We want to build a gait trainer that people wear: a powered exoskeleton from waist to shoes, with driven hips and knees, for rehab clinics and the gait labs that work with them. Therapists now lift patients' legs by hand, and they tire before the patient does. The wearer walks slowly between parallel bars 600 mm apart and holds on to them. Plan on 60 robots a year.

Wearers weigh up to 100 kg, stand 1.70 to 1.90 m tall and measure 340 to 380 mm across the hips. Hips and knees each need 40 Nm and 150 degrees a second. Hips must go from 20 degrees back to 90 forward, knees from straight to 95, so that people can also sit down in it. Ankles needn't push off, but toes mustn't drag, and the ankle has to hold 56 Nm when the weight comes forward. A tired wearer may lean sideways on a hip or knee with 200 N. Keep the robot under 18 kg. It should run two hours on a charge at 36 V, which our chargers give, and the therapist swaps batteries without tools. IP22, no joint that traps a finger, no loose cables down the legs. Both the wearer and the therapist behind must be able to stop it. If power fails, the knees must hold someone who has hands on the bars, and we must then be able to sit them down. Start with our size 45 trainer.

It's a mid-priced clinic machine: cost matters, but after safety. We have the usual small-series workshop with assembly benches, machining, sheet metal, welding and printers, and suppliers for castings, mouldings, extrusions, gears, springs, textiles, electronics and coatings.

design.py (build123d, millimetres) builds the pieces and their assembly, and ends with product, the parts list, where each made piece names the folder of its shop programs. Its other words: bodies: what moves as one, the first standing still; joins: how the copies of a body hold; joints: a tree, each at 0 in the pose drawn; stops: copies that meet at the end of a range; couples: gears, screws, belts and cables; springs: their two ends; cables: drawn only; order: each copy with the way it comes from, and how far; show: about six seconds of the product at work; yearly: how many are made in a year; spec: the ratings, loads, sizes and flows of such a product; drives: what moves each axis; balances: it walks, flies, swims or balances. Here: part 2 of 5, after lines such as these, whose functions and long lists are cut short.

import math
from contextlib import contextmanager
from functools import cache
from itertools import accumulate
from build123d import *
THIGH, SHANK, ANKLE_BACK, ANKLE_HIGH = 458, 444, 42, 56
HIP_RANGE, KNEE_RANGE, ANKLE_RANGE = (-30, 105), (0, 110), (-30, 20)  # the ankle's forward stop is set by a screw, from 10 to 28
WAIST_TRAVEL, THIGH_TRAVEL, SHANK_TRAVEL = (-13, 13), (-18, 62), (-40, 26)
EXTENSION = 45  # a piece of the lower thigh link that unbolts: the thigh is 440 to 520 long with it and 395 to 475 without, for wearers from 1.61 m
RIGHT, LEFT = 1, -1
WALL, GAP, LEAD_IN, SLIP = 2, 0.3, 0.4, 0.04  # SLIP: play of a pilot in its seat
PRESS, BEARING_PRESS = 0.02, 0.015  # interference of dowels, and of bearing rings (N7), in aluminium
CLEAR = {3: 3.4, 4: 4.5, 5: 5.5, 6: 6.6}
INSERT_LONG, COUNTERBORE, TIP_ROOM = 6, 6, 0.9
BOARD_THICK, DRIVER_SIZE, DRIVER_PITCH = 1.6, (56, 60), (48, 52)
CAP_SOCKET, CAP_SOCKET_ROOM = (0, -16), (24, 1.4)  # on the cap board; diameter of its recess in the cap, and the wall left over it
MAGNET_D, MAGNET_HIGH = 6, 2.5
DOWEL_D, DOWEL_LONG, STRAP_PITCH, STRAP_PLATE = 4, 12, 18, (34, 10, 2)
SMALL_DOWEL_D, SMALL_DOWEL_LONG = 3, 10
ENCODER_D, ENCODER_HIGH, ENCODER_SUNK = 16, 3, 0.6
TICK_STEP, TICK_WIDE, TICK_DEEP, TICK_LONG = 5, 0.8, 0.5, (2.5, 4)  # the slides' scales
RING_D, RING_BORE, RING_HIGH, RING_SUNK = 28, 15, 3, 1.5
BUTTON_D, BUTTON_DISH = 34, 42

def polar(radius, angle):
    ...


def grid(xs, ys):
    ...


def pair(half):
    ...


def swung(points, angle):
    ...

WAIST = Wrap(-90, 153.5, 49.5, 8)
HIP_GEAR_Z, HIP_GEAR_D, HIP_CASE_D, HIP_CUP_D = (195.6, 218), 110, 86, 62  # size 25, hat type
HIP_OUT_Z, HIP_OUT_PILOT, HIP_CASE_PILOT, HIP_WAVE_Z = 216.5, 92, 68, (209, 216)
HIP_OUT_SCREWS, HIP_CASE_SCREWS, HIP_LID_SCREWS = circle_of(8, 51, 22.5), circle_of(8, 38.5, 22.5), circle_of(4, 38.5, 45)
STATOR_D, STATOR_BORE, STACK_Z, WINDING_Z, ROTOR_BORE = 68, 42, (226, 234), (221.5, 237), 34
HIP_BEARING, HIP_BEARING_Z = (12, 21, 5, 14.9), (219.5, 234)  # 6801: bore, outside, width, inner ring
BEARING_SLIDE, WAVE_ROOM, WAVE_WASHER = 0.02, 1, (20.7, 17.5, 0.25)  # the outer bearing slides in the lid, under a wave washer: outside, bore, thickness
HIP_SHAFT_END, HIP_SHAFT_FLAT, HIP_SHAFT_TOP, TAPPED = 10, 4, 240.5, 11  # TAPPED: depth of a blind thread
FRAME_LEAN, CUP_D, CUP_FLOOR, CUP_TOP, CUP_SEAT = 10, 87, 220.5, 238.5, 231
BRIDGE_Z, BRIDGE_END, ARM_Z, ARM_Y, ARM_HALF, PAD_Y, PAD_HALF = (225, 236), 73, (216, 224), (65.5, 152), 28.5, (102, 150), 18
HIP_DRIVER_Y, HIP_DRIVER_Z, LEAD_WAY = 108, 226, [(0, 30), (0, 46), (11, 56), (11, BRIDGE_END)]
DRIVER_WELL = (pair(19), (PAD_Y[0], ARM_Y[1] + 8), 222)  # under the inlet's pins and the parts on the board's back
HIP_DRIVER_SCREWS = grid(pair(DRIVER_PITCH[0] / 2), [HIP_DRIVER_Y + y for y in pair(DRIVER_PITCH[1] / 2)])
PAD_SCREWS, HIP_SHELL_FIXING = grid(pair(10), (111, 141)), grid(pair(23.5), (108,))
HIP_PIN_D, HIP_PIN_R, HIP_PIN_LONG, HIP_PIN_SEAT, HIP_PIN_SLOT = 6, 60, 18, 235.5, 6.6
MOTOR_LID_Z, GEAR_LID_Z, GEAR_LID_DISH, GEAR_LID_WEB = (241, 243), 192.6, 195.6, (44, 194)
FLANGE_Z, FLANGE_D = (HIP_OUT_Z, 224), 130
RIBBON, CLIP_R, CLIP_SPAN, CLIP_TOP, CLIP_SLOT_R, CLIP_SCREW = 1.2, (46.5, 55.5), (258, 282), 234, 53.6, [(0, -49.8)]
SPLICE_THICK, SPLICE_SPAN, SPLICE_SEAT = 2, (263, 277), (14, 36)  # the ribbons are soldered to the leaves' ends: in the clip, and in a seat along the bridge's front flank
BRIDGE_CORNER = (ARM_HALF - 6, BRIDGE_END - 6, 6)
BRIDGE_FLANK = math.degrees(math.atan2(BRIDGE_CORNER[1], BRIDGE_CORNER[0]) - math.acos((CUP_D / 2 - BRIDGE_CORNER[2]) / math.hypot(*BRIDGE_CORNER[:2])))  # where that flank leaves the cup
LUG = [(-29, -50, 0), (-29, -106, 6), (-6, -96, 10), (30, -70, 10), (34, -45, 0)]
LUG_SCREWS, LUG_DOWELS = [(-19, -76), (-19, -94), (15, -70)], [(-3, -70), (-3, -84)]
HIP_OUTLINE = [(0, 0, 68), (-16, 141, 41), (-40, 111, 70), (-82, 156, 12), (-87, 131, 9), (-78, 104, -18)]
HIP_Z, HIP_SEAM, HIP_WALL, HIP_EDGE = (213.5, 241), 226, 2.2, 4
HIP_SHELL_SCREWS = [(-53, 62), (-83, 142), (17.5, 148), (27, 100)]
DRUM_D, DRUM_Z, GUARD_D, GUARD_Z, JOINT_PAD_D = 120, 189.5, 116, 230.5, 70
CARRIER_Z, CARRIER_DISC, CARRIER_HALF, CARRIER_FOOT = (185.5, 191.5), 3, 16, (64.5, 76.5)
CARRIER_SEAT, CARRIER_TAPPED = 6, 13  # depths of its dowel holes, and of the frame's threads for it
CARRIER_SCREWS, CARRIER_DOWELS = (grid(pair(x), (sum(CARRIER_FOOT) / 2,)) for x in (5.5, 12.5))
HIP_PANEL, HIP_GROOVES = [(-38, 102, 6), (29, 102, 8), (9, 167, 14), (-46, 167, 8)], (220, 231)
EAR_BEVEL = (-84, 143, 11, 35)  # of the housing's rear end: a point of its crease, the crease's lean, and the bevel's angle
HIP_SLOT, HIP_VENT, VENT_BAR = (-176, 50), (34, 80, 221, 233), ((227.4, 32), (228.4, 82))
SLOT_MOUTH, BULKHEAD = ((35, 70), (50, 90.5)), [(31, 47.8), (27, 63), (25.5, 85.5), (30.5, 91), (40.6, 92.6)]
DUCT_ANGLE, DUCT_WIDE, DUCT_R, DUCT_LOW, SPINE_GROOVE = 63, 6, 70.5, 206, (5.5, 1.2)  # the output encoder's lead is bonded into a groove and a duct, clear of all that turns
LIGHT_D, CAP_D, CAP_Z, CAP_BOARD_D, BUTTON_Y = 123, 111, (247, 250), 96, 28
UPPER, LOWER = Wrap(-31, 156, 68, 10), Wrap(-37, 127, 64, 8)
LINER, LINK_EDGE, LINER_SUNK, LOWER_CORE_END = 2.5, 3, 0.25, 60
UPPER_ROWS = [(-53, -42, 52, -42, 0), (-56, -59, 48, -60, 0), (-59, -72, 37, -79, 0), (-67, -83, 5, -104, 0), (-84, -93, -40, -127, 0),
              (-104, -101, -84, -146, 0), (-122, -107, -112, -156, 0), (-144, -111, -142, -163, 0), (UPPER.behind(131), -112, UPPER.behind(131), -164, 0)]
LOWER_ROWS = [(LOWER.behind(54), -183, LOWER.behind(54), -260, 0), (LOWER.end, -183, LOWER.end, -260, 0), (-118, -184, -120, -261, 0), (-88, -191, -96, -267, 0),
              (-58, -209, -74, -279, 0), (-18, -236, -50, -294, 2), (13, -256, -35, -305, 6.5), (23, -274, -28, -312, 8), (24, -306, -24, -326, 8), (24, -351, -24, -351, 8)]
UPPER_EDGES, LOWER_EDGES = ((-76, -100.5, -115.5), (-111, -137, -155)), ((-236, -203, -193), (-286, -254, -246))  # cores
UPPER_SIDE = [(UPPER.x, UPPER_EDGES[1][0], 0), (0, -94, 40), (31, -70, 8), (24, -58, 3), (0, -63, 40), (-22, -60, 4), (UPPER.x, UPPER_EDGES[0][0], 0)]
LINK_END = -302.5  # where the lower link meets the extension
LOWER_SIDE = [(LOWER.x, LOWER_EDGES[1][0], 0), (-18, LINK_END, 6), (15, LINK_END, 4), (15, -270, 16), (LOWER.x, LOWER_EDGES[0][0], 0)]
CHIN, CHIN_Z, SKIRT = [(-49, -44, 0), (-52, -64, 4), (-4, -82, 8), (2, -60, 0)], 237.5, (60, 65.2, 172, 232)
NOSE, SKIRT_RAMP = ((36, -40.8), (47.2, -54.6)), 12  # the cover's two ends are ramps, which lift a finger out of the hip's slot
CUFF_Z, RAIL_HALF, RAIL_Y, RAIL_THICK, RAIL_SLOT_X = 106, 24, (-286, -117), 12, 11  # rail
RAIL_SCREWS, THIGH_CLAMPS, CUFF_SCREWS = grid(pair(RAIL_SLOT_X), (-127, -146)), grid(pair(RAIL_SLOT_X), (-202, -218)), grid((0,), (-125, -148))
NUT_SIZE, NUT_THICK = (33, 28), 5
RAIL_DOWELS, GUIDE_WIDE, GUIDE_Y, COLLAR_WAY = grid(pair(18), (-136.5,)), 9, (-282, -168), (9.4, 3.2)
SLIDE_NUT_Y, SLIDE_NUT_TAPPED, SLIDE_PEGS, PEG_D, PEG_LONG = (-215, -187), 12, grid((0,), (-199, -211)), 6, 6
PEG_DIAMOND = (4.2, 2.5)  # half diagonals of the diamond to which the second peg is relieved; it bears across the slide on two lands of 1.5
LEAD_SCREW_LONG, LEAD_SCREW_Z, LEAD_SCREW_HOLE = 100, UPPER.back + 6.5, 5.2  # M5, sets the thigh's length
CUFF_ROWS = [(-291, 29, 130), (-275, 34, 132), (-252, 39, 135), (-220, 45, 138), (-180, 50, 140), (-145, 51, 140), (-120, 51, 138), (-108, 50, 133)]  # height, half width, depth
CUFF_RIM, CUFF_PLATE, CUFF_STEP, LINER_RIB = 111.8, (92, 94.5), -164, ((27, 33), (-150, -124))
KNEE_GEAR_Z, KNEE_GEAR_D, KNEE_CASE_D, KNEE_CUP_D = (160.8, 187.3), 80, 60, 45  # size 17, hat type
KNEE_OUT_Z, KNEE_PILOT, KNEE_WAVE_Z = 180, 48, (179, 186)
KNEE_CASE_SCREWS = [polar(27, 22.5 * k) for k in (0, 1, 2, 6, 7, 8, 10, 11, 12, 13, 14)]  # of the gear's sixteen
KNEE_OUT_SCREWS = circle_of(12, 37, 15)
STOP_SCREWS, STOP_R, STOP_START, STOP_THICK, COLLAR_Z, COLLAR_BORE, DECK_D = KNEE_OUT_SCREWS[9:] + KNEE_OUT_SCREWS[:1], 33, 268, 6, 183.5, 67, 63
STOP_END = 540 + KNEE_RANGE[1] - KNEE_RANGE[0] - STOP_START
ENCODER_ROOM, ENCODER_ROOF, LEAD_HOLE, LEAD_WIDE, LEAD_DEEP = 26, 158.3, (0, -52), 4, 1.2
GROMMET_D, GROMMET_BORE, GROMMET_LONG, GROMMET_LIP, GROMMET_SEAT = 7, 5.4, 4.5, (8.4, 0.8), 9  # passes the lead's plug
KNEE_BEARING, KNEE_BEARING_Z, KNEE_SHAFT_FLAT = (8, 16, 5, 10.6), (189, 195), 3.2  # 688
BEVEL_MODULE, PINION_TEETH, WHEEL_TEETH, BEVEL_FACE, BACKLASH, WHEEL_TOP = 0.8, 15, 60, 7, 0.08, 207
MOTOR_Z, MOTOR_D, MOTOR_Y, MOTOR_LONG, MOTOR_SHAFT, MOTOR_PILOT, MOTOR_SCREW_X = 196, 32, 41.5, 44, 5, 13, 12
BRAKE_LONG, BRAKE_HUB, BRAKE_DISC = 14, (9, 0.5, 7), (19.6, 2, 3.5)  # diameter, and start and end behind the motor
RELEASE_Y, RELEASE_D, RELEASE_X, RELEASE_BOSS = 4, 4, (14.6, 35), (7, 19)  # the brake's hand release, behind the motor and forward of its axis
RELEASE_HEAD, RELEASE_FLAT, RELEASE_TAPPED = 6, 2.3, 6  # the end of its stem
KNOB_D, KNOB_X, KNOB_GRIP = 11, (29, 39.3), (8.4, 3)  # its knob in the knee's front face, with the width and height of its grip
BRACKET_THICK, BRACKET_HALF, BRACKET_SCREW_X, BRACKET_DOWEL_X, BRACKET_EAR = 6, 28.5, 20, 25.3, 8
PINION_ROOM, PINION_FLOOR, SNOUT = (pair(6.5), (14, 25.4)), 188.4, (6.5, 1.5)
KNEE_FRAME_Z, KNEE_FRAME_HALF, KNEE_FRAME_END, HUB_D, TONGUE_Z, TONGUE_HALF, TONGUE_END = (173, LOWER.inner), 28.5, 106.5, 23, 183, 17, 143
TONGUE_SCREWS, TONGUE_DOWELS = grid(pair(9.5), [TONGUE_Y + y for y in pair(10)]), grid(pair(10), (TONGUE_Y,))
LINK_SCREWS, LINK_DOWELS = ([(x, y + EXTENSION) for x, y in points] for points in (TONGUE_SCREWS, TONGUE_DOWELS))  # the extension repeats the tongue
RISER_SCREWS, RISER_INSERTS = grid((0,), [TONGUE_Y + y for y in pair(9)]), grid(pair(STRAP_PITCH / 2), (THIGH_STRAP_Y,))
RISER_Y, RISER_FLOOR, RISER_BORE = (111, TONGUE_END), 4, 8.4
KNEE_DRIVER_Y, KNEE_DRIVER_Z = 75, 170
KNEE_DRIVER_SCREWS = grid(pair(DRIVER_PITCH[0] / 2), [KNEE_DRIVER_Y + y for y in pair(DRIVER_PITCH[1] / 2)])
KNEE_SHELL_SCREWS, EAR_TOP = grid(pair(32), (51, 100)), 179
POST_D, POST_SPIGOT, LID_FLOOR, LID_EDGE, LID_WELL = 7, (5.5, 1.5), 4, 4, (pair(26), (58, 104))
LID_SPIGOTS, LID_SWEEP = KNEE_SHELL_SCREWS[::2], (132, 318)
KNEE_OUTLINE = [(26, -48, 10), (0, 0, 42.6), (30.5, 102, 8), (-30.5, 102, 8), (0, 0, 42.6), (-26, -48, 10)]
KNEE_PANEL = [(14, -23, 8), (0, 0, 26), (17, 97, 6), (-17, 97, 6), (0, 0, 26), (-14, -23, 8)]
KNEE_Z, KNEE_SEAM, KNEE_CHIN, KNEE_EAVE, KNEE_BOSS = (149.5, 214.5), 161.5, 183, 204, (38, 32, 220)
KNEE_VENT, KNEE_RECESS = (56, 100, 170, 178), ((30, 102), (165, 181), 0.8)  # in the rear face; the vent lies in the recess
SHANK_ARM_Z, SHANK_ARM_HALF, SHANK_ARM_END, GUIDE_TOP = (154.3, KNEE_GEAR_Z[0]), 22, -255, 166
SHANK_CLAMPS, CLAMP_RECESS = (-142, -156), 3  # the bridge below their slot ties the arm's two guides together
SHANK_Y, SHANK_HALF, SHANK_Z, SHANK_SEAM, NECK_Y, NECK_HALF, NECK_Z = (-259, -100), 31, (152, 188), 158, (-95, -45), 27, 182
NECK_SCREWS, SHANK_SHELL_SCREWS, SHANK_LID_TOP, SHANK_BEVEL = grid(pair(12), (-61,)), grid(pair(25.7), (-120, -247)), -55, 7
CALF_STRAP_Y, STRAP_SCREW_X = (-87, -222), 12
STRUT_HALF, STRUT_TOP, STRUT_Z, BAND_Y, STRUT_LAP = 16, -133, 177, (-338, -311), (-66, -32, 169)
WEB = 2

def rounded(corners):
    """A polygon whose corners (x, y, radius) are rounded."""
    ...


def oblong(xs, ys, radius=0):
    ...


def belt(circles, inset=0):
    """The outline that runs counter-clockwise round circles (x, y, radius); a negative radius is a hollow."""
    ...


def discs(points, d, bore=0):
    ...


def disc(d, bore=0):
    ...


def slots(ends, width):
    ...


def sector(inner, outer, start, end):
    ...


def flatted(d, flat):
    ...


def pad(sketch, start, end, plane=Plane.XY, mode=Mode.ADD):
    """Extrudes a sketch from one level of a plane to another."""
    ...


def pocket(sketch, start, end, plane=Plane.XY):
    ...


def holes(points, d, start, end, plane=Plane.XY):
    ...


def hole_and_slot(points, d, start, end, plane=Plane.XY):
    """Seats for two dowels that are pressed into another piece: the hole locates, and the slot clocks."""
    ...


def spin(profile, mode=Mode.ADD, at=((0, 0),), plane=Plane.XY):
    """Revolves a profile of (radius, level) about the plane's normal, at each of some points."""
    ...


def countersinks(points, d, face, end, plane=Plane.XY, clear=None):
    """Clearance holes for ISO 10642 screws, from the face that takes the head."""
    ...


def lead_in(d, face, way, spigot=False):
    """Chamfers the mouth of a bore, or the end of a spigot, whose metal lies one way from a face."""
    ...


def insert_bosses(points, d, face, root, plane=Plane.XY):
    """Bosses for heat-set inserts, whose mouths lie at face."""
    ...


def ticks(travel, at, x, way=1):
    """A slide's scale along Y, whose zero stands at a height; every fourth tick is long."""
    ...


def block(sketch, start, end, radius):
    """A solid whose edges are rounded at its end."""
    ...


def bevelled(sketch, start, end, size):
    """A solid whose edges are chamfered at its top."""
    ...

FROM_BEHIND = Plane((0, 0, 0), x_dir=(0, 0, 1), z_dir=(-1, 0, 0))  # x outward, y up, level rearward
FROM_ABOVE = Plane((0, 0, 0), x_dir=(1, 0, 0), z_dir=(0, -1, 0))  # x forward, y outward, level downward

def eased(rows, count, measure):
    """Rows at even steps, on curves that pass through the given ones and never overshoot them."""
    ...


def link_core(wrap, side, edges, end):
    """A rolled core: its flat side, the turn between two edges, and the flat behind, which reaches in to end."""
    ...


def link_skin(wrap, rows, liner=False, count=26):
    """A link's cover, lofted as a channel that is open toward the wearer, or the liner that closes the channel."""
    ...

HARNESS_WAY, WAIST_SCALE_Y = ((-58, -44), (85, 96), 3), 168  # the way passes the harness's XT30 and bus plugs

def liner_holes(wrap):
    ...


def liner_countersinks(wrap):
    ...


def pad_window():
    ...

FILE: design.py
# ================================================================ hip
def make_hip_frame():
    base, (bore, outside, width, _) = HIP_GEAR_Z[1], HIP_BEARING
    with BuildPart() as frame:
        pad(disc(CUP_D), base, CUP_TOP)
        pad(disc(HIP_CASE_PILOT - SLIP), HIP_OUT_Z, base)
        pad(belt([(0, 0, CUP_D / 2), BRIDGE_CORNER, (-BRIDGE_CORNER[0], *BRIDGE_CORNER[1:])]), *BRIDGE_Z)
        pocket(Rot(0, 0, BRIDGE_FLANK) * oblong((CUP_D / 2 - SPLICE_THICK, CUP_D), SPLICE_SEAT, 5.5), *BRIDGE_Z)  # the harness's fixed splice is sleeved, and bonded in here
        pad(oblong(pair(ARM_HALF), ARM_Y, 6), ARM_Z[0], HIP_DRIVER_Z)
        pad(oblong(pair(PAD_HALF), PAD_Y, 6), WAIST.outer, ARM_Z[0])
        pocket(oblong(pair(19), (BRIDGE_END + 3, ARM_Y[1] + 8), 5.5), ARM_Z[1], HIP_DRIVER_Z)  # room under the driver board
        pocket(oblong(pair(ARM_HALF), [HIP_DRIVER_Y + y for y in pair(DRIVER_PITCH[1] / 2 - 3.5)]), ARM_Z[1], HIP_DRIVER_Z)
        pocket(oblong(*DRIVER_WELL[:2], 5.5), DRIVER_WELL[2], HIP_DRIVER_Z)
        pocket(oblong(pair(14), (BRIDGE_END + 6, PAD_Y[0] - 5), 5.5), *ARM_Z)
        pocket(disc(STATOR_D - 2, outside + 6), CUP_FLOOR, STACK_Z[0])
        pocket(disc(STATOR_D - 2), HIP_BEARING_Z[0] + width, STACK_Z[0])
        pocket(disc(STATOR_D + SLIP), STACK_Z[0], CUP_TOP)
        pocket(disc(outside - BEARING_PRESS), HIP_BEARING_Z[0], STACK_Z[0])
        pocket(disc(outside - 2.5), HIP_OUT_Z, STACK_Z[0])
        lead_in(STATOR_D + SLIP, CUP_TOP, -1)
        lead_in(outside, HIP_BEARING_Z[0] + width, -1)
        lead_in(HIP_CASE_PILOT - SLIP, HIP_OUT_Z, 1, spigot=True)
        for side in (RIGHT, LEFT):  # the motor's leads pass the stop pin on either side
            way = [(side * x, y) for x, y in LEAD_WAY]
            pocket(slots(zip(way, way[1:]), 8), CUP_SEAT + 1, CUP_TOP)
        holes(HIP_CASE_SCREWS, CLEAR[3], base, CUP_TOP)
        holes(HIP_CASE_SCREWS, COUNTERBORE, CUP_SEAT, CUP_TOP)
        holes(HIP_LID_SCREWS, 3, CUP_TOP - TAPPED, CUP_TOP)
        holes(HIP_DRIVER_SCREWS + HIP_SHELL_FIXING, 3, ARM_Z[0], HIP_DRIVER_Z)
        holes(PAD_SCREWS, 5, WAIST.outer, ARM_Z[1])
        holes([(0, HIP_PIN_R)], HIP_PIN_D - PRESS, *BRIDGE_Z)
        holes(CARRIER_SCREWS, 4, ARM_Z[0], ARM_Z[0] + CARRIER_TAPPED)
        holes(CARRIER_DOWELS, SMALL_DOWEL_D - PRESS, ARM_Z[0], BRIDGE_Z[1])
    return frame.part


def carrier_spine(play=0):
    return belt([(0, 0, CARRIER_HALF + play), *[(x, CARRIER_FOOT[1] - 3, 3 + play) for x in pair(CARRIER_HALF - 3)[::-1]]])


def carrier_foot(play=0):
    return oblong(pair(CARRIER_HALF + play), (CARRIER_FOOT[0] - play, CARRIER_FOOT[1] + play), 3 + play)


def make_encoder_carrier():  # holds the output encoder, and takes the push of the wearer's hip to the frame
    low, top = CARRIER_Z
    with BuildSketch() as outline:
        Circle(JOINT_PAD_D / 2)
        add(carrier_spine())
        fillet([v for v in outline.vertices() if abs(abs(v.X) - CARRIER_HALF) < 0.01 and 1 < v.Y < JOINT_PAD_D / 2], 6)
    with BuildPart() as carrier:
        pad(outline.sketch, low, low + CARRIER_DISC)
        pad(carrier_spine(), low, top)
        pad(carrier_foot(), top, ARM_Z[0])
        pocket(disc(ENCODER_D + 0.1), top - ENCODER_SUNK, top)
        pocket(slots([((0, ENCODER_D / 2), (0, DRUM_D / 2 - WALL))], SPINE_GROOVE[0]), top - SPINE_GROOVE[1], top)
        countersinks(CARRIER_SCREWS, 4, low, ARM_Z[0])
        hole_and_slot(CARRIER_DOWELS, SMALL_DOWEL_D, ARM_Z[0] - CARRIER_SEAT, ARM_Z[0])
    return carrier.part


def hip_shaft_profile():
    (bore, _, width, ring), start, c = HIP_BEARING, HIP_WAVE_Z[0] + 0.2, LEAD_IN
    end, seat, collar, hub = HIP_SHAFT_END / 2 - 0.01, bore / 2, ring / 2 - 0.2, ROTOR_BORE / 2 - 0.02
    low, high = HIP_BEARING_Z[0] + width, HIP_BEARING_Z[1]
    return [(end - c, start), (end, start + c), (end, HIP_WAVE_Z[1]), (seat - c, HIP_WAVE_Z[1]), (seat, HIP_WAVE_Z[1] + c), (seat, low), (collar, low), (collar, STACK_Z[0] - 1),
            (hub + 1, STACK_Z[0] - 1), (hub + 1, STACK_Z[0]), (hub, STACK_Z[0]), (hub, high - 1 - c), (hub - c, high - 1), (collar, high - 1), (collar, high), (seat, high),
            (seat, HIP_SHAFT_TOP - c), (seat - c, HIP_SHAFT_TOP)]


def make_hip_rotor_shaft():
    profile = hip_shaft_profile()
    with BuildPart() as shaft:
        spin([(0, profile[0][1]), *profile, (0, HIP_SHAFT_TOP)])
        pocket(oblong((HIP_SHAFT_FLAT - SLIP / 2, 8), pair(6)), HIP_WAVE_Z[0], HIP_WAVE_Z[1])
        pocket(disc(4), profile[0][1], profile[0][1] + TAPPED)
        pocket(disc(MAGNET_D + 0.1), HIP_SHAFT_TOP - MAGNET_HIGH, HIP_SHAFT_TOP)
    return shaft.part


def motor_lid_profiles():
    """Outside and bore of the motor's lid, each from its inner end."""
    (_, outside, width, _), low, c = HIP_BEARING, HIP_BEARING_Z[1], LEAD_IN
    spigot, face, seat = STATOR_D / 2, WINDING_Z[1] + GAP, (outside + BEARING_SLIDE) / 2
    shoulder = low + width + WAVE_ROOM
    return ([(outside / 2 + 3, low), (outside / 2 + 3, face), (spigot - c, face), (spigot, face + c), (spigot, CUP_TOP), (CUP_D / 2, CUP_TOP), (CUP_D / 2, MOTOR_LID_Z[1])],
            [(seat + c, low), (seat, low + c), (seat, shoulder), (outside / 2 - 1.25, shoulder), (outside / 2 - 1.25, MOTOR_LID_Z[0]),
             (spigot + 1, MOTOR_LID_Z[0]), (spigot + 1, MOTOR_LID_Z[1])])


def make_hip_motor_lid():
    outside, bore = motor_lid_profiles()
    with BuildPart() as lid:
        spin(outside + bore[::-1])
        holes(HIP_LID_SCREWS, CLEAR[3], CUP_TOP, MOTOR_LID_Z[1])
    return lid.part


def gear_lid_profiles():
    face, spigot = HIP_GEAR_Z[0], HIP_CUP_D / 2 - 0.52
    return ([(HIP_GEAR_D / 2, GEAR_LID_Z), (HIP_GEAR_D / 2, face), (spigot, face), (spigot, face + 1), (spigot - LEAD_IN, face + 1 + LEAD_IN), (16, face + 1 + LEAD_IN), (16, GEAR_LID_DISH + 4)],
            [(GEAR_LID_WEB[0], GEAR_LID_Z), GEAR_LID_WEB, (13, GEAR_LID_WEB[1]), (13, GEAR_LID_DISH), (MAGNET_D / 2 + 0.05, GEAR_LID_DISH), (MAGNET_D / 2 + 0.05, GEAR_LID_DISH + MAGNET_HIGH)])


def make_hip_gear_lid():
    outside, bore = gear_lid_profiles()
    with BuildPart() as lid:
        spin(outside + [(0, outside[-1][1]), (0, bore[-1][1])] + bore[::-1])
        countersinks(HIP_OUT_SCREWS, 4, GEAR_LID_Z, HIP_GEAR_Z[0])
    return lid.part


def stop_slot(start, end):
    """The slot in which the stop pin runs from one angle to another; a rim closes it, so that no finger gets in."""
    play = math.degrees((HIP_PIN_SLOT - HIP_PIN_D) / 2 / HIP_PIN_R)
    with BuildSketch() as slot:
        SlotArc(Edge.make_three_point_arc(*(polar(HIP_PIN_R, angle) for angle in (start + play, (start + end) / 2, end - play))), HIP_PIN_SLOT)
    return slot.sketch

@cache
def make_hip_flange_r():
    pin = 90 + FRAME_LEAN
    with BuildSketch() as outline:
        Circle(FLANGE_D / 2)
        add(rounded(LUG))
        fillet([v for v in outline.vertices() if abs(math.hypot(v.X, v.Y) - FLANGE_D / 2) < 0.01 and v.Y < -10], 6)
    with BuildPart() as flange:
        pad(outline.sketch, *FLANGE_Z)
        pocket(disc(HIP_OUT_PILOT + SLIP), *FLANGE_Z)
        lead_in(HIP_OUT_PILOT + SLIP, FLANGE_Z[0], 1)
        pocket(stop_slot(pin - HIP_RANGE[1], pin - HIP_RANGE[0]), *FLANGE_Z)
        holes(HIP_OUT_SCREWS, 4, *FLANGE_Z)
        hole_and_slot(LUG_DOWELS, DOWEL_D, *FLANGE_Z)
        holes(CLIP_SCREW, 3, *FLANGE_Z)
        countersinks(LUG_SCREWS, 5, *FLANGE_Z)
    return flange.part


def make_harness_clip():  # the harness's moving splice is potted in its middle; the leaves are bonded into one end of the slot, the ribbons into the other
    with BuildPart() as clip:
        pad(sector(*CLIP_R, *CLIP_SPAN), FLANGE_Z[1], CLIP_TOP)
        pocket(disc(2 * CLIP_SLOT_R + RIBBON, 2 * CLIP_SLOT_R - RIBBON), FLANGE_Z[1] + WALL, CLIP_TOP)
        pocket(sector(*(CLIP_SLOT_R + r for r in pair(SPLICE_THICK / 2)), *SPLICE_SPAN), FLANGE_Z[1] + WALL, CLIP_TOP)
        holes(CLIP_SCREW, CLEAR[3], FLANGE_Z[1], CLIP_TOP)
    return clip.part


def bulkhead():
    return slots(zip(BULKHEAD, BULKHEAD[1:]), WALL)


def hip_tub(face, edge):
    """One half of the hip housing, open at the seam, with the slot that the thigh swings in."""
    way = math.copysign(1, face - HIP_SEAM)
    with BuildPart() as tub:
        add(block(belt(HIP_OUTLINE), HIP_SEAM, face, edge))
        add(block(belt(HIP_OUTLINE, HIP_WALL), HIP_SEAM - way, face - way * HIP_WALL, edge - HIP_WALL), mode=Mode.SUBTRACT)
        pocket(sector(GUARD_D / 2, 100, *HIP_SLOT) + oblong(*SLOT_MOUTH), FLANGE_Z[0] - 0.6, UPPER.outer + 2.8)
        pad(bulkhead() - disc(FLANGE_D + 1.6), HIP_SEAM, face - way * HIP_WALL / 2)
        pocket(oblong(HIP_VENT[2:], HIP_VENT[:2], 3) - slots([VENT_BAR], WALL), 57, 75, FROM_BEHIND)
        for z in HIP_GROOVES:
            holes([HIP_OUTLINE[-1][:2]], 2 * (0.8 - HIP_OUTLINE[-1][2]), z, z + 1.5)
    return tub.part


@cache
def make_hip_outer_shell_r():
    ceiling, (x, y, lean, slope) = HIP_Z[1] - HIP_WALL, EAR_BEVEL
    bevel = Plane(Pos(x, y, HIP_Z[1]) * Rot(0, 0, -lean) * Rot(0, -slope, 0))
    with BuildPart() as backing:
        add(block(belt(HIP_OUTLINE, HIP_WALL / 2), HIP_SEAM, HIP_Z[1] - HIP_WALL / 2, HIP_EDGE - HIP_WALL / 2))
        split(bisect_by=bevel.offset(-HIP_WALL))
    with BuildPart() as shell:
        add([hip_tub(HIP_Z[1], HIP_EDGE), backing.part])
        pad(sector(GUARD_D / 2 - WALL, GUARD_D / 2, 142, 418), GUARD_Z, ceiling)
        pad(bulkhead(), HIP_SEAM, ceiling)
        pocket(disc(GUARD_D - 2 * WALL), ceiling, HIP_Z[1])
        pocket(rounded(HIP_PANEL), HIP_Z[1] - 0.5, HIP_Z[1])
        insert_bosses(HIP_SHELL_SCREWS, 3, HIP_SEAM, ceiling + 0.5)
        split(bisect_by=bevel, keep=Keep.BOTTOM)
    return shell.part


@cache
def make_hip_inner_shell_r():
    floor, drum, radial = HIP_Z[0] + HIP_WALL, DRUM_D / 2, Vector(polar(1, FRAME_LEAN + DUCT_ANGLE))
    duct = Plane((0, 0, 0), x_dir=radial, z_dir=radial.cross(Vector(0, 0, 1)))
    with BuildPart() as shell:
        add(hip_tub(HIP_Z[0], 3))
        add(block(disc(DRUM_D), floor, DRUM_Z, 6))
        add(block(disc(DRUM_D - 2 * WALL), floor + 1, DRUM_Z + WALL, 4), mode=Mode.SUBTRACT)
        pad(rounded([(drum - 1, DUCT_LOW - WALL, 0), (DUCT_R + WALL, HIP_Z[0] - 0.5, 0), (DUCT_R + WALL, floor - 1, 0), (drum - 1, floor - 1, 0)]), *pair(DUCT_WIDE / 2 + WALL), duct)
        pocket(rounded([(drum - 3, DUCT_LOW - 0.8, 0), (DUCT_R, HIP_Z[0] + 0.8, 0), (DUCT_R, floor + 1, 0), (drum - 3, floor + 1, 0)]), *pair(DUCT_WIDE / 2), duct)
        pad(discs(HIP_SHELL_SCREWS, 7.4), floor, HIP_SEAM)
        pad(discs(swung(HIP_SHELL_FIXING, FRAME_LEAN), 9), floor, ARM_Z[0])
        pocket(pad_window(), HIP_Z[0], ARM_Z[0])
        pocket(oblong(*HARNESS_WAY), HIP_Z[0], floor)
        pocket(Rot(0, 0, FRAME_LEAN) * carrier_spine(0.5), DRUM_Z, CARRIER_Z[1] + 0.8)
        pocket(Rot(0, 0, FRAME_LEAN) * carrier_foot(0.5), HIP_Z[0], floor)
        countersinks(HIP_SHELL_SCREWS + swung(HIP_SHELL_FIXING, FRAME_LEAN), 3, HIP_Z[0], HIP_SEAM)
    return shell.part


def make_light_ring():
    face, spigot = HIP_Z[1], GUARD_D / 2 - WALL - 0.15
    with BuildPart() as ring:
        spin([(53, face - HIP_WALL), (spigot, face - HIP_WALL), (spigot, face), (LIGHT_D / 2, face), (LIGHT_D / 2 - 0.5, face + 2), (CAP_D / 2 + 1, CAP_Z[0]), (53, CAP_Z[0])])
    return ring.part


def make_hip_cap():
    low, top = CAP_Z
    with BuildPart() as cap:
        add(block(disc(CAP_D), low, top, 2))
        pad(disc(105.7), low - 2.5, low)
        pocket(disc(102), low - 2.5, low + 0.5)
        holes([CAP_SOCKET], CAP_SOCKET_ROOM[0], low, top - CAP_SOCKET_ROOM[1])
        spin([(0, top - 1.3), (BUTTON_DISH / 2 - 1.3, top - 1.3), (BUTTON_DISH / 2, top), (0, top)], Mode.SUBTRACT, [(0, BUTTON_Y)])
        holes([(0, BUTTON_Y)], BUTTON_D + GAP, low, top)
    return cap.part


def make_hip_button():
    """The wearer's own stop, a touch key: the cap board senses the finger through it."""
    with BuildPart() as button:
        add(block(disc(BUTTON_D), 0, CAP_Z[1] - CAP_Z[0] - 0.5, 0.8))
        pad(disc(BUTTON_D + 4), -0.8, 0)
    return button.part


# ================================================================ thigh
def from_hip(points):
    return [(x, y - THIGH) for x, y in points]


def cuff_holes(points):
    return [(CUFF_Z + x, y) for x, y in points]


@cache
def make_upper_thigh_core_r():
    with BuildPart() as core:
        add(link_core(UPPER, UPPER_SIDE, UPPER_EDGES, CUFF_Z - RAIL_HALF))
        holes(LUG_SCREWS, 5, UPPER.inner, UPPER.outer)
        holes(LUG_DOWELS, DOWEL_D - PRESS, UPPER.inner, UPPER.outer)
        holes(cuff_holes(RAIL_DOWELS), DOWEL_D - PRESS, UPPER.front, UPPER.back, FROM_BEHIND)
        holes(cuff_holes(RAIL_SCREWS), 5, UPPER.front, UPPER.back, FROM_BEHIND)
        holes(cuff_holes(CUFF_SCREWS), CLEAR[4], UPPER.front, UPPER.back, FROM_BEHIND)
        liner_holes(UPPER)
    return core.part


@cache
def make_upper_thigh_cover_r():
    rim, skin = HIP_OUTLINE[0][2] + 1, UPPER.thick + 1.2
    with BuildPart() as chin:
        add(block(rounded(CHIN), UPPER.inner, CHIN_Z, 2.5))
        pocket(disc(2 * rim), UPPER.inner, CHIN_Z)
        pocket(oblong((UPPER.x, 100), (-150, 0)), UPPER.inner, UPPER.inner + skin)
        holes([(UPPER.x, UPPER.z)], 2 * (UPPER.radius + skin), 0, 150, FROM_ABOVE)
    (inner, outer, tip, _), along = SKIRT, (Vector(NOSE[1]) - Vector(NOSE[0])).normalized()
    corner = Plane(Vector(NOSE[0]), x_dir=along, z_dir=(0, 0, 1))
    with BuildPart() as cover:
        add(link_skin(UPPER, UPPER_ROWS))
        pad(slots([NOSE], WALL + 2 * GAP), FLANGE_Z[1] + GAP, UPPER.outer + 0.5)
        pocket(oblong((-5, 30), (WALL / 2, 20)), UPPER.z, CHIN_Z, corner)
        pocket(disc(GUARD_D + 4), UPPER.z, CHIN_Z)
        pocket(disc(2 * rim), UPPER.z, FLANGE_Z[1] + GAP)
        ramp = rounded([(*polar(inner + 0.8, tip - 0.2), 0), (*polar(outer + 0.5, tip + SKIRT_RAMP), 0), (*polar(outer + 3, tip - 0.2), 0)])
        pad(sector(*SKIRT) - ramp, FLANGE_Z[1] + GAP, UPPER.outer + 2)
        add(chin.part)
        pocket(slots([[(z, UPPER_EDGES[1][2] - 3) for z in (120, 150)]], 6), UPPER.back - 2, UPPER.back + 4, FROM_BEHIND)  # harness
    return cover.part


@cache
def make_upper_thigh_liner_r():
    with BuildPart() as liner:
        add(link_skin(UPPER, UPPER_ROWS, liner=True))
        pocket(disc(2 * HIP_OUTLINE[0][2] + 8), UPPER.z, UPPER.outer)
        pocket(oblong((UPPER.x, 70), (-150, 0)), UPPER.z, UPPER.outer)
        liner_countersinks(UPPER)
    return liner.part


@cache
def make_lower_thigh_core_r():
    with BuildPart() as core:
        add(link_core(LOWER, LOWER_SIDE, LOWER_EDGES, LOWER_CORE_END))
        holes(from_hip(LINK_SCREWS), 5, LOWER.inner, LOWER.outer)
        holes(from_hip(LINK_DOWELS), DOWEL_D - PRESS, LOWER.inner, LOWER.outer)
        countersinks(cuff_holes(THIGH_CLAMPS), 5, LOWER.front, LOWER.back, FROM_BEHIND)
        holes(cuff_holes(SLIDE_PEGS), PEG_D - PRESS, LOWER.front, LOWER.back, FROM_BEHIND)
        liner_holes(LOWER)
    return core.part


@cache
def lower_skin(liner=False):
    return link_skin(LOWER, LOWER_ROWS, liner, count=32)


def below_seam(play=0):
    return oblong(pair(60), (-THIGH, LINK_END + play))


@cache
def make_lower_thigh_cover_r():
    with BuildPart() as cover:
        add(lower_skin())
        pocket(below_seam(), LOWER.z, LOWER.outer + 4)
        pocket(oblong([CUFF_Z + x for x in pair(RAIL_HALF + 1)], RAIL_Y), LOWER.back - 0.5, LOWER.back + 4, FROM_BEHIND)
        holes(from_hip(LINK_SCREWS), 7, LOWER.outer, LOWER.outer + TIP_ROOM)
        pocket(slots([[(z, LOWER_EDGES[0][2] + 3.5) for z in (120, 145)]], 6), LOWER.back - 3, LOWER.back + 4, FROM_BEHIND)  # harness
    return cover.part


@cache
def make_lower_thigh_liner_r():
    _, top, _, low, _ = LOWER_ROWS[0]
    with BuildPart() as liner:
        add(lower_skin(liner=True))
        pad(oblong((54.5, 56.5), (low + WALL + 1, top - WALL - 1)), LOWER.front - 1, LOWER.back - GAP, FROM_BEHIND)
        pocket(below_seam() + oblong((-TONGUE_HALF - 4, TONGUE_HALF + GAP), (-THIGH, TONGUE_END + EXTENSION + GAP - THIGH), 4), LOWER.z, LOWER.outer)
        holes(cuff_holes(THIGH_CLAMPS), 6, LOWER.front - 4, LOWER.front, FROM_BEHIND)  # for the key
        liner_countersinks(LOWER)
    return liner.part


def make_thigh_extension():  # the core's end below and the knee's tongue above, so that the knee bolts to the link with it or without it
    end = LINK_END + THIGH
    with BuildPart() as extension:
        pad(oblong(pair(TONGUE_HALF), (end - EXTENSION, TONGUE_END + EXTENSION), 4), TONGUE_Z, LOWER.outer)
        pocket(oblong(pair(TONGUE_HALF), (end - EXTENSION, TONGUE_END + GAP)), TONGUE_Z, LOWER.inner)
        pocket(oblong(pair(TONGUE_HALF), (end - GAP, TONGUE_END + EXTENSION)), LOWER.inner, LOWER.outer)
        holes(TONGUE_SCREWS, 5, LOWER.inner, LOWER.outer)
        holes(TONGUE_DOWELS, DOWEL_D - PRESS, LOWER.inner, LOWER.outer)
        hole_and_slot(LINK_DOWELS, DOWEL_D, TONGUE_Z, LOWER.inner)
        countersinks(LINK_SCREWS, 5, TONGUE_Z, LOWER.inner)
    return extension.part


@cache
def make_extension_cover_r():
    """Carries the lower link's cover and liner on to the knee; the flat harness slips out of it through a slit."""
    knee_top, half = KNEE_OUTLINE[2][1] + KNEE_OUTLINE[2][2] + GAP - THIGH, LOWER_ROWS[-1][0]
    rear = [(x + WALL, max(y, knee_top + WALL)) for _, _, x, y, _ in LOWER_ROWS[-4:]]
    with BuildPart() as flanges:
        add(lower_skin(liner=True))
        pad(oblong(pair(60), (knee_top, LINK_END - 0.1)) - oblong((-TONGUE_HALF - GAP, TONGUE_HALF + 2 * RIBBON), (-THIGH, 0)), LOWER.z, LOWER.outer, mode=Mode.INTERSECT)
    with BuildPart() as cover:
        add(lower_skin())
        pad(below_seam(-0.1), LOWER.z, LOWER.outer + 4, mode=Mode.INTERSECT)
        pad(slots([*zip(rear, rear[1:]), [(half - WALL, y) for _, y in (rear[0], rear[-1])]], WALL), TONGUE_Z - 0.5, TONGUE_Z + 2.5)  # ribs tie the flanges to the walls
        add(flanges.part)
        holes(from_hip(TONGUE_SCREWS), 7, LOWER.outer, LOWER.outer + TIP_ROOM)
    return cover.part


def make_strap_riser():  # brings the lower thigh strap level with the knee's lid, so that the thigh lies on one padded face
    seat = KNEE_Z[0] + WEB
    with BuildPart() as riser:
        pad(oblong(pair(TONGUE_HALF), RISER_Y, 4), seat, TONGUE_Z)
        holes(RISER_SCREWS, CLEAR[4], seat, TONGUE_Z)
        holes(RISER_SCREWS, RISER_BORE, seat, TONGUE_Z - RISER_FLOOR)
        holes(RISER_INSERTS, 4, seat, seat + INSERT_LONG + 2)
        for way in (RIGHT, LEFT):
            pocket(oblong(sorted((way * (RISER_BORE / 2 + WALL), way * (TONGUE_HALF - WALL))), (RISER_Y[0] + WALL, RISER_Y[1] - WALL), 2), seat + INSERT_LONG + 2 + WALL, TONGUE_Z)
    return riser.part


def rail_slots():
    play, ys = (CLEAR[5] - 5) / 2, [y for _, y in THIGH_CLAMPS]
    return [((x, max(ys) - THIGH_TRAVEL[0] - play), (x, min(ys) - THIGH_TRAVEL[1] + play)) for x in pair(RAIL_SLOT_X)]


def make_thigh_rail():  # 60 MPa at the rated torque
    face, back, (low, top), (across, wide) = UPPER.back, UPPER.back + RAIL_THICK, GUIDE_Y, COLLAR_WAY
    with BuildSketch() as guide:  # the slide nut runs in it; the screw's collar turns in its cross slot
        add(slots([((0, low + GUIDE_WIDE / 2), (0, top))], GUIDE_WIDE))
        add(slots([[(x, low + wide / 2) for x in pair(across / 2)]], wide))
        add(oblong(pair(GUIDE_WIDE / 2), (low, low + GUIDE_WIDE)))
    with BuildPart() as rail:
        pad(oblong(pair(RAIL_HALF), RAIL_Y, 3), face, back)
        pocket(slots(rail_slots(), CLEAR[5]), face, back)
        pocket(guide.sketch, face, back)
        holes([(0, LEAD_SCREW_Z)], LEAD_SCREW_HOLE, -low, -RAIL_Y[0], FROM_ABOVE)
        holes(RAIL_SCREWS, CLEAR[5], face, back)
        hole_and_slot(RAIL_DOWELS, DOWEL_D, face, back)
        holes(CUFF_SCREWS, CLEAR[4], face, back)
    return rail.part


def make_slide_nut():  # guides the lower link in the rail, and is moved by the lead screw
    (low, top), face, (across, along) = SLIDE_NUT_Y, LOWER.back, PEG_DIAMOND
    relief = disc(PEG_D + 1) - rounded([(across, 0, 0), (0, along, 1), (-across, 0, 0), (0, -along, 1)])
    with BuildPart() as nut:
        pad(oblong(pair(GUIDE_WIDE / 2 - SLIP), SLIDE_NUT_Y, 1), face, face + RAIL_THICK - GAP)
        pad(discs(SLIDE_PEGS, PEG_D), face - PEG_LONG, face)
        chamfer(nut.edges().group_by(Axis.Z)[0], LEAD_IN)
        pocket(Pos(*SLIDE_PEGS[1]) * relief, face - PEG_LONG, face)
        holes([(0, LEAD_SCREW_Z)], 5, -top, -low, FROM_ABOVE)
        holes([(0, LEAD_SCREW_Z)], LEAD_SCREW_HOLE, -top, -low - SLIDE_NUT_TAPPED, FROM_ABOVE)
    return nut.part


NUT_Y = sum(y for _, y in THIGH_CLAMPS) / len(THIGH_CLAMPS)
NUT_HOLES = [(x, y - NUT_Y) for x, y in THIGH_CLAMPS]


def nut_outline():
    return oblong(*(pair(size / 2) for size in NUT_SIZE), 3)


def make_thigh_nut_plate():
    with BuildPart() as plate:
        pad(nut_outline(), 0, NUT_THICK)
        holes(NUT_HOLES, 5, 0, NUT_THICK)
    return plate.part


def arch(plane, left, right, foot, top, fullness):
    """A section that stands on a flat foot: 2 is half an ellipse, 4 nearly square."""
    middle, half, points = (left + right) / 2, (right - left) / 2, []
    for angle in (0, 5, 16, 32, 50, 70, 90, 110, 130, 148, 164, 175, 180):
        c, s = polar(1, angle)
        points.append(plane.from_local_coords((middle + half * math.copysign(abs(c) ** (2 / fullness), c), foot + (top - foot) * (abs(s) ** (2 / fullness) if angle % 180 else 0))))
    return Wire([Edge.make_spline(points, parameters=list(range(len(points)))), Edge.make_line(points[-1], points[0])])


@cache
def make_thigh_cuff_r():
    def bulk(inset):
        rows = eased(CUFF_ROWS, 12, lambda a, b: b[0] - a[0])
        rows[0][0] += inset
        rows[-1][0] -= inset
        solid = Solid.make_loft([arch(FROM_ABOVE.offset(-y), inset - half, half - inset, CUFF_RIM - inset / 2, depth - inset, 3.6) for y, half, depth in rows])
        return solid - Pos(70, -133, 160) * Rot(90, 0, 0) * Solid.make_sphere(46 + inset, angle1=-90, angle2=90)  # scoop toward the upper link

    with BuildPart() as cuff:
        add(bulk(0))
        add(bulk(WALL), mode=Mode.SUBTRACT)
        insert_bosses(CUFF_SCREWS, 4, UPPER.back + RAIL_THICK, 137.2)
        pad(discs(CUFF_SCREWS[1:], 9.4), 137.2, 139)
        pocket(slots([((0, CUFF_RIM - WALL), (0, LEAD_SCREW_Z))], 9.5), -RAIL_Y[0], -CUFF_ROWS[0][0], FROM_ABOVE)  # for the lead screw's head
    return cuff.part


CUFF_STRAP, THIGH_PAD_Y = grid(pair(STRAP_PITCH / 2), (-137,)), -225


@cache
def make_cuff_plate_r():
    (low, _, _), (top, half, _) = CUFF_ROWS[0], CUFF_ROWS[-1]
    with BuildPart() as plate:
        pad(rounded([(-half, top, 3), (-half, CUFF_STEP, 6), (-36, CUFF_STEP - 20, 20), (-28, low, 10), (28, low, 10), (35, CUFF_STEP + 2, 20), (half - 2, CUFF_STEP + 18, 6), (half - 2, top, 3)]), *CUFF_PLATE)
        pad(rounded([(-half, top, 3), (-half, CUFF_STEP + 5, 0), (WALL - half, CUFF_STEP + 5, 0), (WALL - half, top - WALL, 1), (half - 6, top - WALL, 0), (half - 6, top, 0)]), CUFF_PLATE[1], CUFF_RIM)
        pad(discs(CUFF_SCREWS, 10), CUFF_PLATE[1], UPPER.front)
        insert_bosses(CUFF_STRAP, 3, CUFF_PLATE[0], UPPER.front - GAP)
        countersinks(CUFF_SCREWS, 4, CUFF_PLATE[0], UPPER.front)
        pocket(slots(rail_slots(), 5), *CUFF_PLATE)  # for the key
        pad(oblong(*LINER_RIB, 2), CUFF_PLATE[1], UPPER.front - LINER - 0.1)  # holds the end of the upper liner down
        for way in (RIGHT, LEFT):  # read at the upper clamp screws
            pocket(ticks(THIGH_TRAVEL, THIGH_CLAMPS[0][1], way * (RAIL_SLOT_X + 3.5), way), CUFF_PLATE[0], CUFF_PLATE[0] + TICK_DEEP)
    return plate.part


# ================================================================ knee
def make_knee_frame():
    (low, top), base, (_, outside, width, _), half = KNEE_FRAME_Z, KNEE_GEAR_Z[1], KNEE_BEARING, KNEE_FRAME_HALF
    near, far = (y for _, y in KNEE_SHELL_SCREWS[:2])
    face = STOP_END - 360
    with BuildSketch() as deck:
        Circle(DECK_D / 2)
        add(sector(DECK_D / 4, KNEE_GEAR_D / 2, face, 180 - face))  # a collar, whose two ends are the knee's stops
        add(oblong(pair(half), (18, KNEE_FRAME_END), 4))
        fillet([v for v in deck.vertices() if abs(math.hypot(v.X, v.Y) - DECK_D / 2) < 0.01 and v.Y > 1], 3.2)
        fillet([v for v in deck.vertices() if abs(abs(v.X) - half) < 0.01 and 23 < v.Y < 33], 6)
    with BuildSketch() as tongue:
        add(oblong(pair(TONGUE_HALF), (KNEE_FRAME_END - 5, TONGUE_END), 4))
        add(oblong(pair(TONGUE_HALF + 5), (KNEE_FRAME_END - 5, KNEE_FRAME_END)))
        fillet([v for v in tongue.vertices() if abs(abs(v.X) - TONGUE_HALF) < 0.01 and abs(v.Y - KNEE_FRAME_END) < 0.01], 3.3)
    with BuildSketch() as ears:
        add(oblong(pair(half + 8), (near - 4, near + 4), 2))
        add(oblong(pair(half + 6.8), (far - 4, KNEE_FRAME_END), 3))
        add(oblong(pair(half), (near - 12, far)))
        fillet([v for v in ears.vertices() if abs(abs(v.X) - half) < 0.01 and near - 5 < v.Y < far - 1], 3.3)
    with BuildPart() as frame:
        pad(deck.sketch, low, top)
        pad(ears.sketch, low, EAR_TOP)
        pocket(disc(KNEE_GEAR_D + 1), low, COLLAR_Z)
        pocket(disc(COLLAR_BORE), low, base)
        pad(tongue.sketch, TONGUE_Z, top)
        pad(disc(KNEE_PILOT - SLIP), base - 1, base)
        pad(disc(HUB_D), top, KNEE_BEARING_Z[1] + width)
        pad(discs(KNEE_DRIVER_SCREWS, 7), KNEE_DRIVER_Z, low)
        pocket(oblong(pair(MOTOR_D / 2 + 1), (MOTOR_Y - BRACKET_THICK - 0.5, MOTOR_Y + MOTOR_LONG + BRAKE_LONG + 1), 3.3), MOTOR_Z - MOTOR_D / 2 - 0.5, top)
        pocket(oblong(*PINION_ROOM, 3.3), PINION_FLOOR, top)  # blind, so that the deck closes the strain-wave gear
        pocket(disc(outside - BEARING_PRESS), KNEE_BEARING_Z[0], KNEE_BEARING_Z[1] + width)
        pocket(disc(outside - 2), base - 1, MOTOR_Z)
        lead_in(outside, KNEE_BEARING_Z[1] + width, -1)
        lead_in(KNEE_PILOT - SLIP, base - 1, 1, spigot=True)
        countersinks(KNEE_CASE_SCREWS, 3, top, low)
        holes(KNEE_SHELL_SCREWS, CLEAR[3], low, top)
        holes(LID_SPIGOTS, POST_SPIGOT[0], low, low + POST_SPIGOT[1] + 0.5)
        holes(BRACKET_DOWELS, SMALL_DOWEL_D - PRESS, low, top)
        hole_and_slot(TONGUE_DOWELS, DOWEL_D, TONGUE_Z, top)
        holes(KNEE_DRIVER_SCREWS + BRACKET_SCREWS, 3, KNEE_DRIVER_Z, top)
        holes(RISER_SCREWS, 4, TONGUE_Z, top)
        countersinks(TONGUE_SCREWS, 5, TONGUE_Z, top)
    return frame.part


def knee_stop_outline():
    with BuildSketch() as outline:
        add(sector(STOP_R, KNEE_GEAR_D / 2, STOP_START, STOP_END))
        fillet([v for v in outline.vertices() if math.hypot(v.X, v.Y) < STOP_R + 1], 2)
    return outline.sketch

def make_knee_stop():  # rides on the gear's output ring
    with BuildPart() as stop:
        pad(knee_stop_outline(), 0, STOP_THICK)
        holes(STOP_SCREWS, CLEAR[3], 0, STOP_THICK)
    return stop.part


BRACKET_SCREWS, BRACKET_DOWELS = (grid(pair(x), (MOTOR_Y - BRACKET_THICK / 2,)) for x in (BRACKET_SCREW_X, BRACKET_DOWEL_X))


def make_motor_bracket():  # Z runs along the motor from its face
    seat = KNEE_FRAME_Z[1] - MOTOR_Z
    with BuildSketch() as outline:
        Circle(MOTOR_D / 2)
        add(oblong(pair(BRACKET_HALF), (seat, seat + BRACKET_EAR), 1))
        fillet([v for v in outline.vertices() if abs(math.hypot(v.X, v.Y) - MOTOR_D / 2) < 0.01 and abs(v.Y) < MOTOR_D / 4], 1.6)
        split(bisect_by=Plane.XZ.offset(MOTOR_Z - COLLAR_Z), keep=Keep.BOTTOM)  # clears the gear's screws
    with BuildPart() as bracket:
        pad(outline.sketch, 0, BRACKET_THICK)
        pocket(disc(MOTOR_PILOT + SLIP), 0, BRACKET_THICK)
        lead_in(MOTOR_PILOT + SLIP, 0, 1)
        countersinks(MOTOR_SCREWS, 3, BRACKET_THICK, 0)
        holes(grid(pair(BRACKET_SCREW_X), (BRACKET_THICK / 2,)), CLEAR[3], -seat - BRACKET_EAR, -seat, FROM_ABOVE)
        hole_and_slot(grid(pair(BRACKET_DOWEL_X), (BRACKET_THICK / 2,)), SMALL_DOWEL_D, -seat - BRACKET_EAR, -seat, FROM_ABOVE)  # two dowels set the bevel mesh
    return bracket.part


def knee_shaft_profile():
    (bore, _, _, ring), c = KNEE_BEARING, LEAD_IN
    start, end, seat, collar = KNEE_WAVE_Z[0] + 0.2, WHEEL_TOP - 0.2, bore / 2, ring / 2 - 0.1
    return [(seat - c, start), (seat, start + c), (seat, KNEE_WAVE_Z[1]), (collar, KNEE_WAVE_Z[1]), (collar, KNEE_BEARING_Z[0]), (seat, KNEE_BEARING_Z[0]), (seat, end - c), (seat - c, end)]


WHEEL_HUB = KNEE_BEARING_Z[1] + KNEE_BEARING[2]


def make_knee_shaft():
    profile = knee_shaft_profile()
    start, end = profile[0][1], profile[-1][1]
    with BuildPart() as shaft:
        spin([(0, start), *profile, (0, end)])
        for span in ((start, KNEE_WAVE_Z[1]), (WHEEL_HUB + 1, end)):
            pocket(oblong((KNEE_SHAFT_FLAT - SLIP / 2, 6), pair(5)), *span)
        pocket(disc(3), start, start + TAPPED)
        pocket(disc(3), end - TAPPED, end)
    return shaft.part


def make_bevel_cap():  # closes the bevel gears in; its snout reaches to the motor's bracket
    foot, top, (half, wall), mouth = KNEE_FRAME_Z[1], KNEE_Z[1] - WALL - 0.6, SNOUT, MOTOR_Y - BRACKET_THICK - GAP
    with BuildPart() as cap:
        spin([(0, foot), (28, foot), (28, top - 4), (22, top), (0, top)])
        pad(oblong(pair(half + wall), (0, mouth)), foot, MOTOR_Z + half + wall)
        spin([(0, foot), (26.5, foot), (26.5, top - 4.6), (21.6, top - 1.2), (0, top - 1.2)], Mode.SUBTRACT)
        pocket(oblong(pair(half), (0, mouth)), foot, MOTOR_Z + half)
    return cap.part


KNEE_TUB, NECK_PLAY, RELEASE_AT = KNEE_OUTLINE[1:4], 0.7, (0, MOTOR_Y + MOTOR_LONG + RELEASE_Y, MOTOR_Z)


def neck_room(wall):
    """What the shank's neck takes at full flexion."""
    return Rot(0, 0, -KNEE_RANGE[1]) * oblong(pair(NECK_HALF + NECK_PLAY + wall), (-90, NECK_Y[1] + NECK_PLAY + wall))


def knee_bulk(inset):
    with BuildPart() as bulk:
        pad(belt(KNEE_TUB, inset), KNEE_SEAM - inset, KNEE_EAVE - 2)
        pad(belt(KNEE_OUTLINE, inset), KNEE_CHIN + inset, KNEE_EAVE - inset / 2)
        loft([(Plane.XY.offset(KNEE_EAVE - inset / 2) * belt(KNEE_OUTLINE, inset)).face(), (Plane.XY.offset(KNEE_Z[1] - inset) * belt(KNEE_PANEL, inset / 2)).face()], ruled=True)
    return bulk.part


def ring_seat(face):
    pocket(disc(RING_D + 0.2, RING_BORE - 0.2), face - RING_SUNK, face)


@cache
def make_knee_shell_r():
    root, tip, top = KNEE_BOSS
    with BuildPart() as shell:
        add(knee_bulk(0))
        add(knee_bulk(WALL), mode=Mode.SUBTRACT)
        spin([(0, KNEE_Z[1] - 1), (root / 2, KNEE_Z[1] - 1), (root / 2, KNEE_Z[1]), (tip / 2, top), (0, top)])
        ring_seat(top)
        pad(belt(KNEE_TUB, WALL / 2) & neck_room(WALL), KNEE_SEAM, NECK_Z + 0.6 + WALL)  # lines the recess that the bent shank lies in
        pocket(neck_room(0), KNEE_SEAM, NECK_Z + 0.6)
        pocket(sector(-NECK_Y[1] - NECK_PLAY, 90, 270 - KNEE_RANGE[1], 305), KNEE_SEAM, NECK_Z + 0.6)  # the shank's sweep
        pocket(oblong(pair(24.6), (100, 115)), KNEE_SEAM, LOWER.outer + 2.6)  # the lower link enters here
        pocket(oblong(KNEE_VENT[2:], KNEE_VENT[:2], 3), 35.5, 45, FROM_BEHIND)
        pocket(oblong((-60, 0), KNEE_RECESS[0]) - belt(KNEE_TUB, KNEE_RECESS[2]), *KNEE_RECESS[1])
        holes([RELEASE_AT[:0:-1]], KNOB_D + 2 * GAP, -KNOB_X[1] - 2, -KNOB_X[0] - 6, FROM_BEHIND)  # the brake's knob
        pad(belt(KNEE_TUB, WALL / 2) & slots([((x, y), (1.4 * x, y)) for x, y in KNEE_SHELL_SCREWS], 3), EAR_TOP, KNEE_EAVE)  # webs from the bosses to the wall
        insert_bosses(KNEE_SHELL_SCREWS, 3, EAR_TOP, KNEE_EAVE + 0.5)
        holes(KNEE_SHELL_SCREWS, 4, EAR_TOP, EAR_TOP + TAPPED)
        pocket(oblong(pair(KNEE_FRAME_HALF + GAP), (26, KNEE_FRAME_END)), EAR_TOP, KNEE_FRAME_Z[1] + GAP)
    return shell.part


@cache
def make_knee_lid_r():
    """Metal, since it holds the output encoder and takes the push of the wearer's knee; two spigots locate it on the frame."""
    floor, seat, (near, far), post = KNEE_Z[0] + LID_FLOOR, KNEE_FRAME_Z[0], KNEE_SHELL_SCREWS[2:], POST_D / 2
    end = KNEE_TUB[1][1] + KNEE_TUB[1][2]
    with BuildSketch() as hollow:
        add(belt(KNEE_TUB, WALL))
        for side in (RIGHT, LEFT):
            add(slots([((side * near[0], near[1]), (side * 2 * near[0], near[1]))], POST_D), mode=Mode.SUBTRACT)
            add(oblong(sorted((side * (far[0] - post), side * 2 * far[0])), (far[1] - post, 2 * end), post), mode=Mode.SUBTRACT)
        fillet([v for v in hollow.vertices() if v.Y > end - WALL - 0.01 or (v.Y > near[1] - POST_D and abs(v.X) > near[0] + 1)], 3.2)
    with BuildPart() as lid:
        add(block(belt(KNEE_TUB), KNEE_SEAM, KNEE_Z[0], LID_EDGE))
        pocket(hollow.sketch, floor, KNEE_SEAM)
        pocket(sector(30, 90, *LID_SWEEP), floor, KNEE_SEAM)  # the shank's sweep
        pocket(oblong(*LID_WELL, 6), KNEE_Z[0] + WALL, floor)
        pocket(disc(ENCODER_D + 0.1) + slots([((0, 0), (0, 44))], 9), floor - ENCODER_SUNK, floor)  # the encoder and the flat leads
        pad(oblong(pair(24.3), (end - WALL, end)), KNEE_SEAM, TONGUE_Z - LINER - 0.6)
        pad(discs(KNEE_SHELL_SCREWS, POST_D), KNEE_SEAM, seat)
        pad(discs(LID_SPIGOTS, POST_SPIGOT[0] - SLIP), seat, seat + POST_SPIGOT[1])
        countersinks(KNEE_SHELL_SCREWS, 3, KNEE_Z[0], seat + POST_SPIGOT[1])
    return lid.part


def make_release_knob():  # a quarter turn lifts the knee's brake without power; the stem's flat takes the torque
    (root, face), (wide, high) = KNOB_X, KNOB_GRIP
    with BuildPart() as knob:
        pad(disc(KNOB_D), root, face)
        add(block(disc(KNOB_D) & oblong(pair(wide / 2), pair(KNOB_D)), face, face + high, 0.5))
        pocket(flatted(RELEASE_HEAD + GAP, RELEASE_FLAT + GAP / 2), root, RELEASE_X[1])
        countersinks([(0, 0)], 3, face + high, RELEASE_X[1])
    return knob.part


def make_red_ring():
    with BuildPart() as ring:
        pad(disc(RING_D, RING_BORE), 0, RING_HIGH)
        fillet(ring.edges().group_by(Axis.Z)[-1], 1.2)
    return ring.part


# ================================================================ shank
def calf_screws(xs):
    return grid(xs, [y + offset for y in CALF_STRAP_Y for offset in pair(STRAP_PITCH / 2)])


def shank_slot():
    play = (CLEAR[5] - 5) / 2
    return [((0, max(SHANK_CLAMPS) - SHANK_TRAVEL[0] - play), (0, min(SHANK_CLAMPS) - SHANK_TRAVEL[1] + play))]


def make_shank_arm():
    (low, top), half = SHANK_ARM_Z, SHANK_ARM_HALF
    with BuildPart() as arm:
        pad(belt([(0, 0, KNEE_GEAR_D / 2), (-half - 20, -44, -20), (3 - half, SHANK_ARM_END + 3, 3), (half - 3, SHANK_ARM_END + 3, 3), (half + 20, -44, -20)]), low, top)
        for xs in ((-half, -STRUT_HALF), (STRUT_HALF, half)):
            pad(oblong(xs, (SHANK_ARM_END + 3, -70)), top, GUIDE_TOP)
        pad(disc(KNEE_CUP_D - SLIP), top, top + 1.5)
        lead_in(KNEE_CUP_D - SLIP, top + 1.5, -1, spigot=True)
        pocket(disc(ENCODER_ROOM), low, ENCODER_ROOF)  # the sole's lead coils here, round the encoder
        pocket(disc(MAGNET_D + 0.1), ENCODER_ROOF, ENCODER_ROOF + 1.5)
        pocket(slots([((0, 0), LEAD_HOLE)], LEAD_WIDE), low, low + LEAD_DEEP)
        holes([LEAD_HOLE], GROMMET_D, low, top)
        pocket(slots(shank_slot(), CLEAR[5]), low, top)
        pocket(slots(shank_slot(), 11), low, low + CLAMP_RECESS)
        holes(NECK_SCREWS, CLEAR[3], low, top)
        holes(KNEE_OUT_SCREWS + calf_screws(pair(STRAP_SCREW_X)), 3, low, top)
    return arm.part


def shank_outlines(inset, top=NECK_Y[1]):
    """Neck, waist and housing of the shank, each with its height and the size of its edge."""
    housing = rounded([(x, y, r - inset) for x, y, r in ((inset - SHANK_HALF, SHANK_Y[0] + inset, 9), (SHANK_HALF - inset, SHANK_Y[0] + inset, 9),
                                                         (SHANK_HALF - inset, SHANK_Y[1] - inset, 14), (inset - SHANK_HALF, SHANK_Y[1] - inset, 14))])
    return [(oblong(pair(NECK_HALF - inset), (NECK_Y[0] + inset, top - inset), 4.5 - inset), NECK_Z - inset, 3.5 - inset),
            (oblong(pair(SHANK_ARM_HALF + 2.5 - inset), (SHANK_Y[1] - 16, NECK_Y[0] + 10), 4 - inset), STRUT_Z + 4 - inset, 3 - inset), (housing, SHANK_Z[1] - inset, SHANK_BEVEL - 0.6 * inset)]


def make_shank_housing():
    with BuildPart() as housing:
        for inset, mode in ((0, Mode.ADD), (WALL, Mode.SUBTRACT)):
            *necks, (outline, height, edge) = shank_outlines(inset)
            add(bevelled(outline, SHANK_SEAM - inset, height, edge), mode=mode)
            for outline, height, edge in necks:
                add(block(outline, SHANK_SEAM - inset, height, edge), mode=mode)
        pocket(oblong(pair(STRUT_HALF + 0.4), (SHANK_Y[0], SHANK_Y[0] + 5)), SHANK_SEAM, STRUT_Z + 0.4)
        pocket(oblong(pair(SHANK_ARM_HALF + 0.5), (NECK_Y[1] - 5, NECK_Y[1])), SHANK_SEAM, SHANK_ARM_Z[1] + GAP)
        insert_bosses(NECK_SCREWS, 3, SHANK_ARM_Z[1], NECK_Z - 1)
        insert_bosses(SHANK_SHELL_SCREWS, 3, SHANK_SEAM, SHANK_Z[1] - SHANK_BEVEL)
        pocket(oblong(pair(SHANK_ARM_HALF + GAP), (SHANK_ARM_END - 1, -70)), SHANK_SEAM, GUIDE_TOP + GAP)
    return housing.part
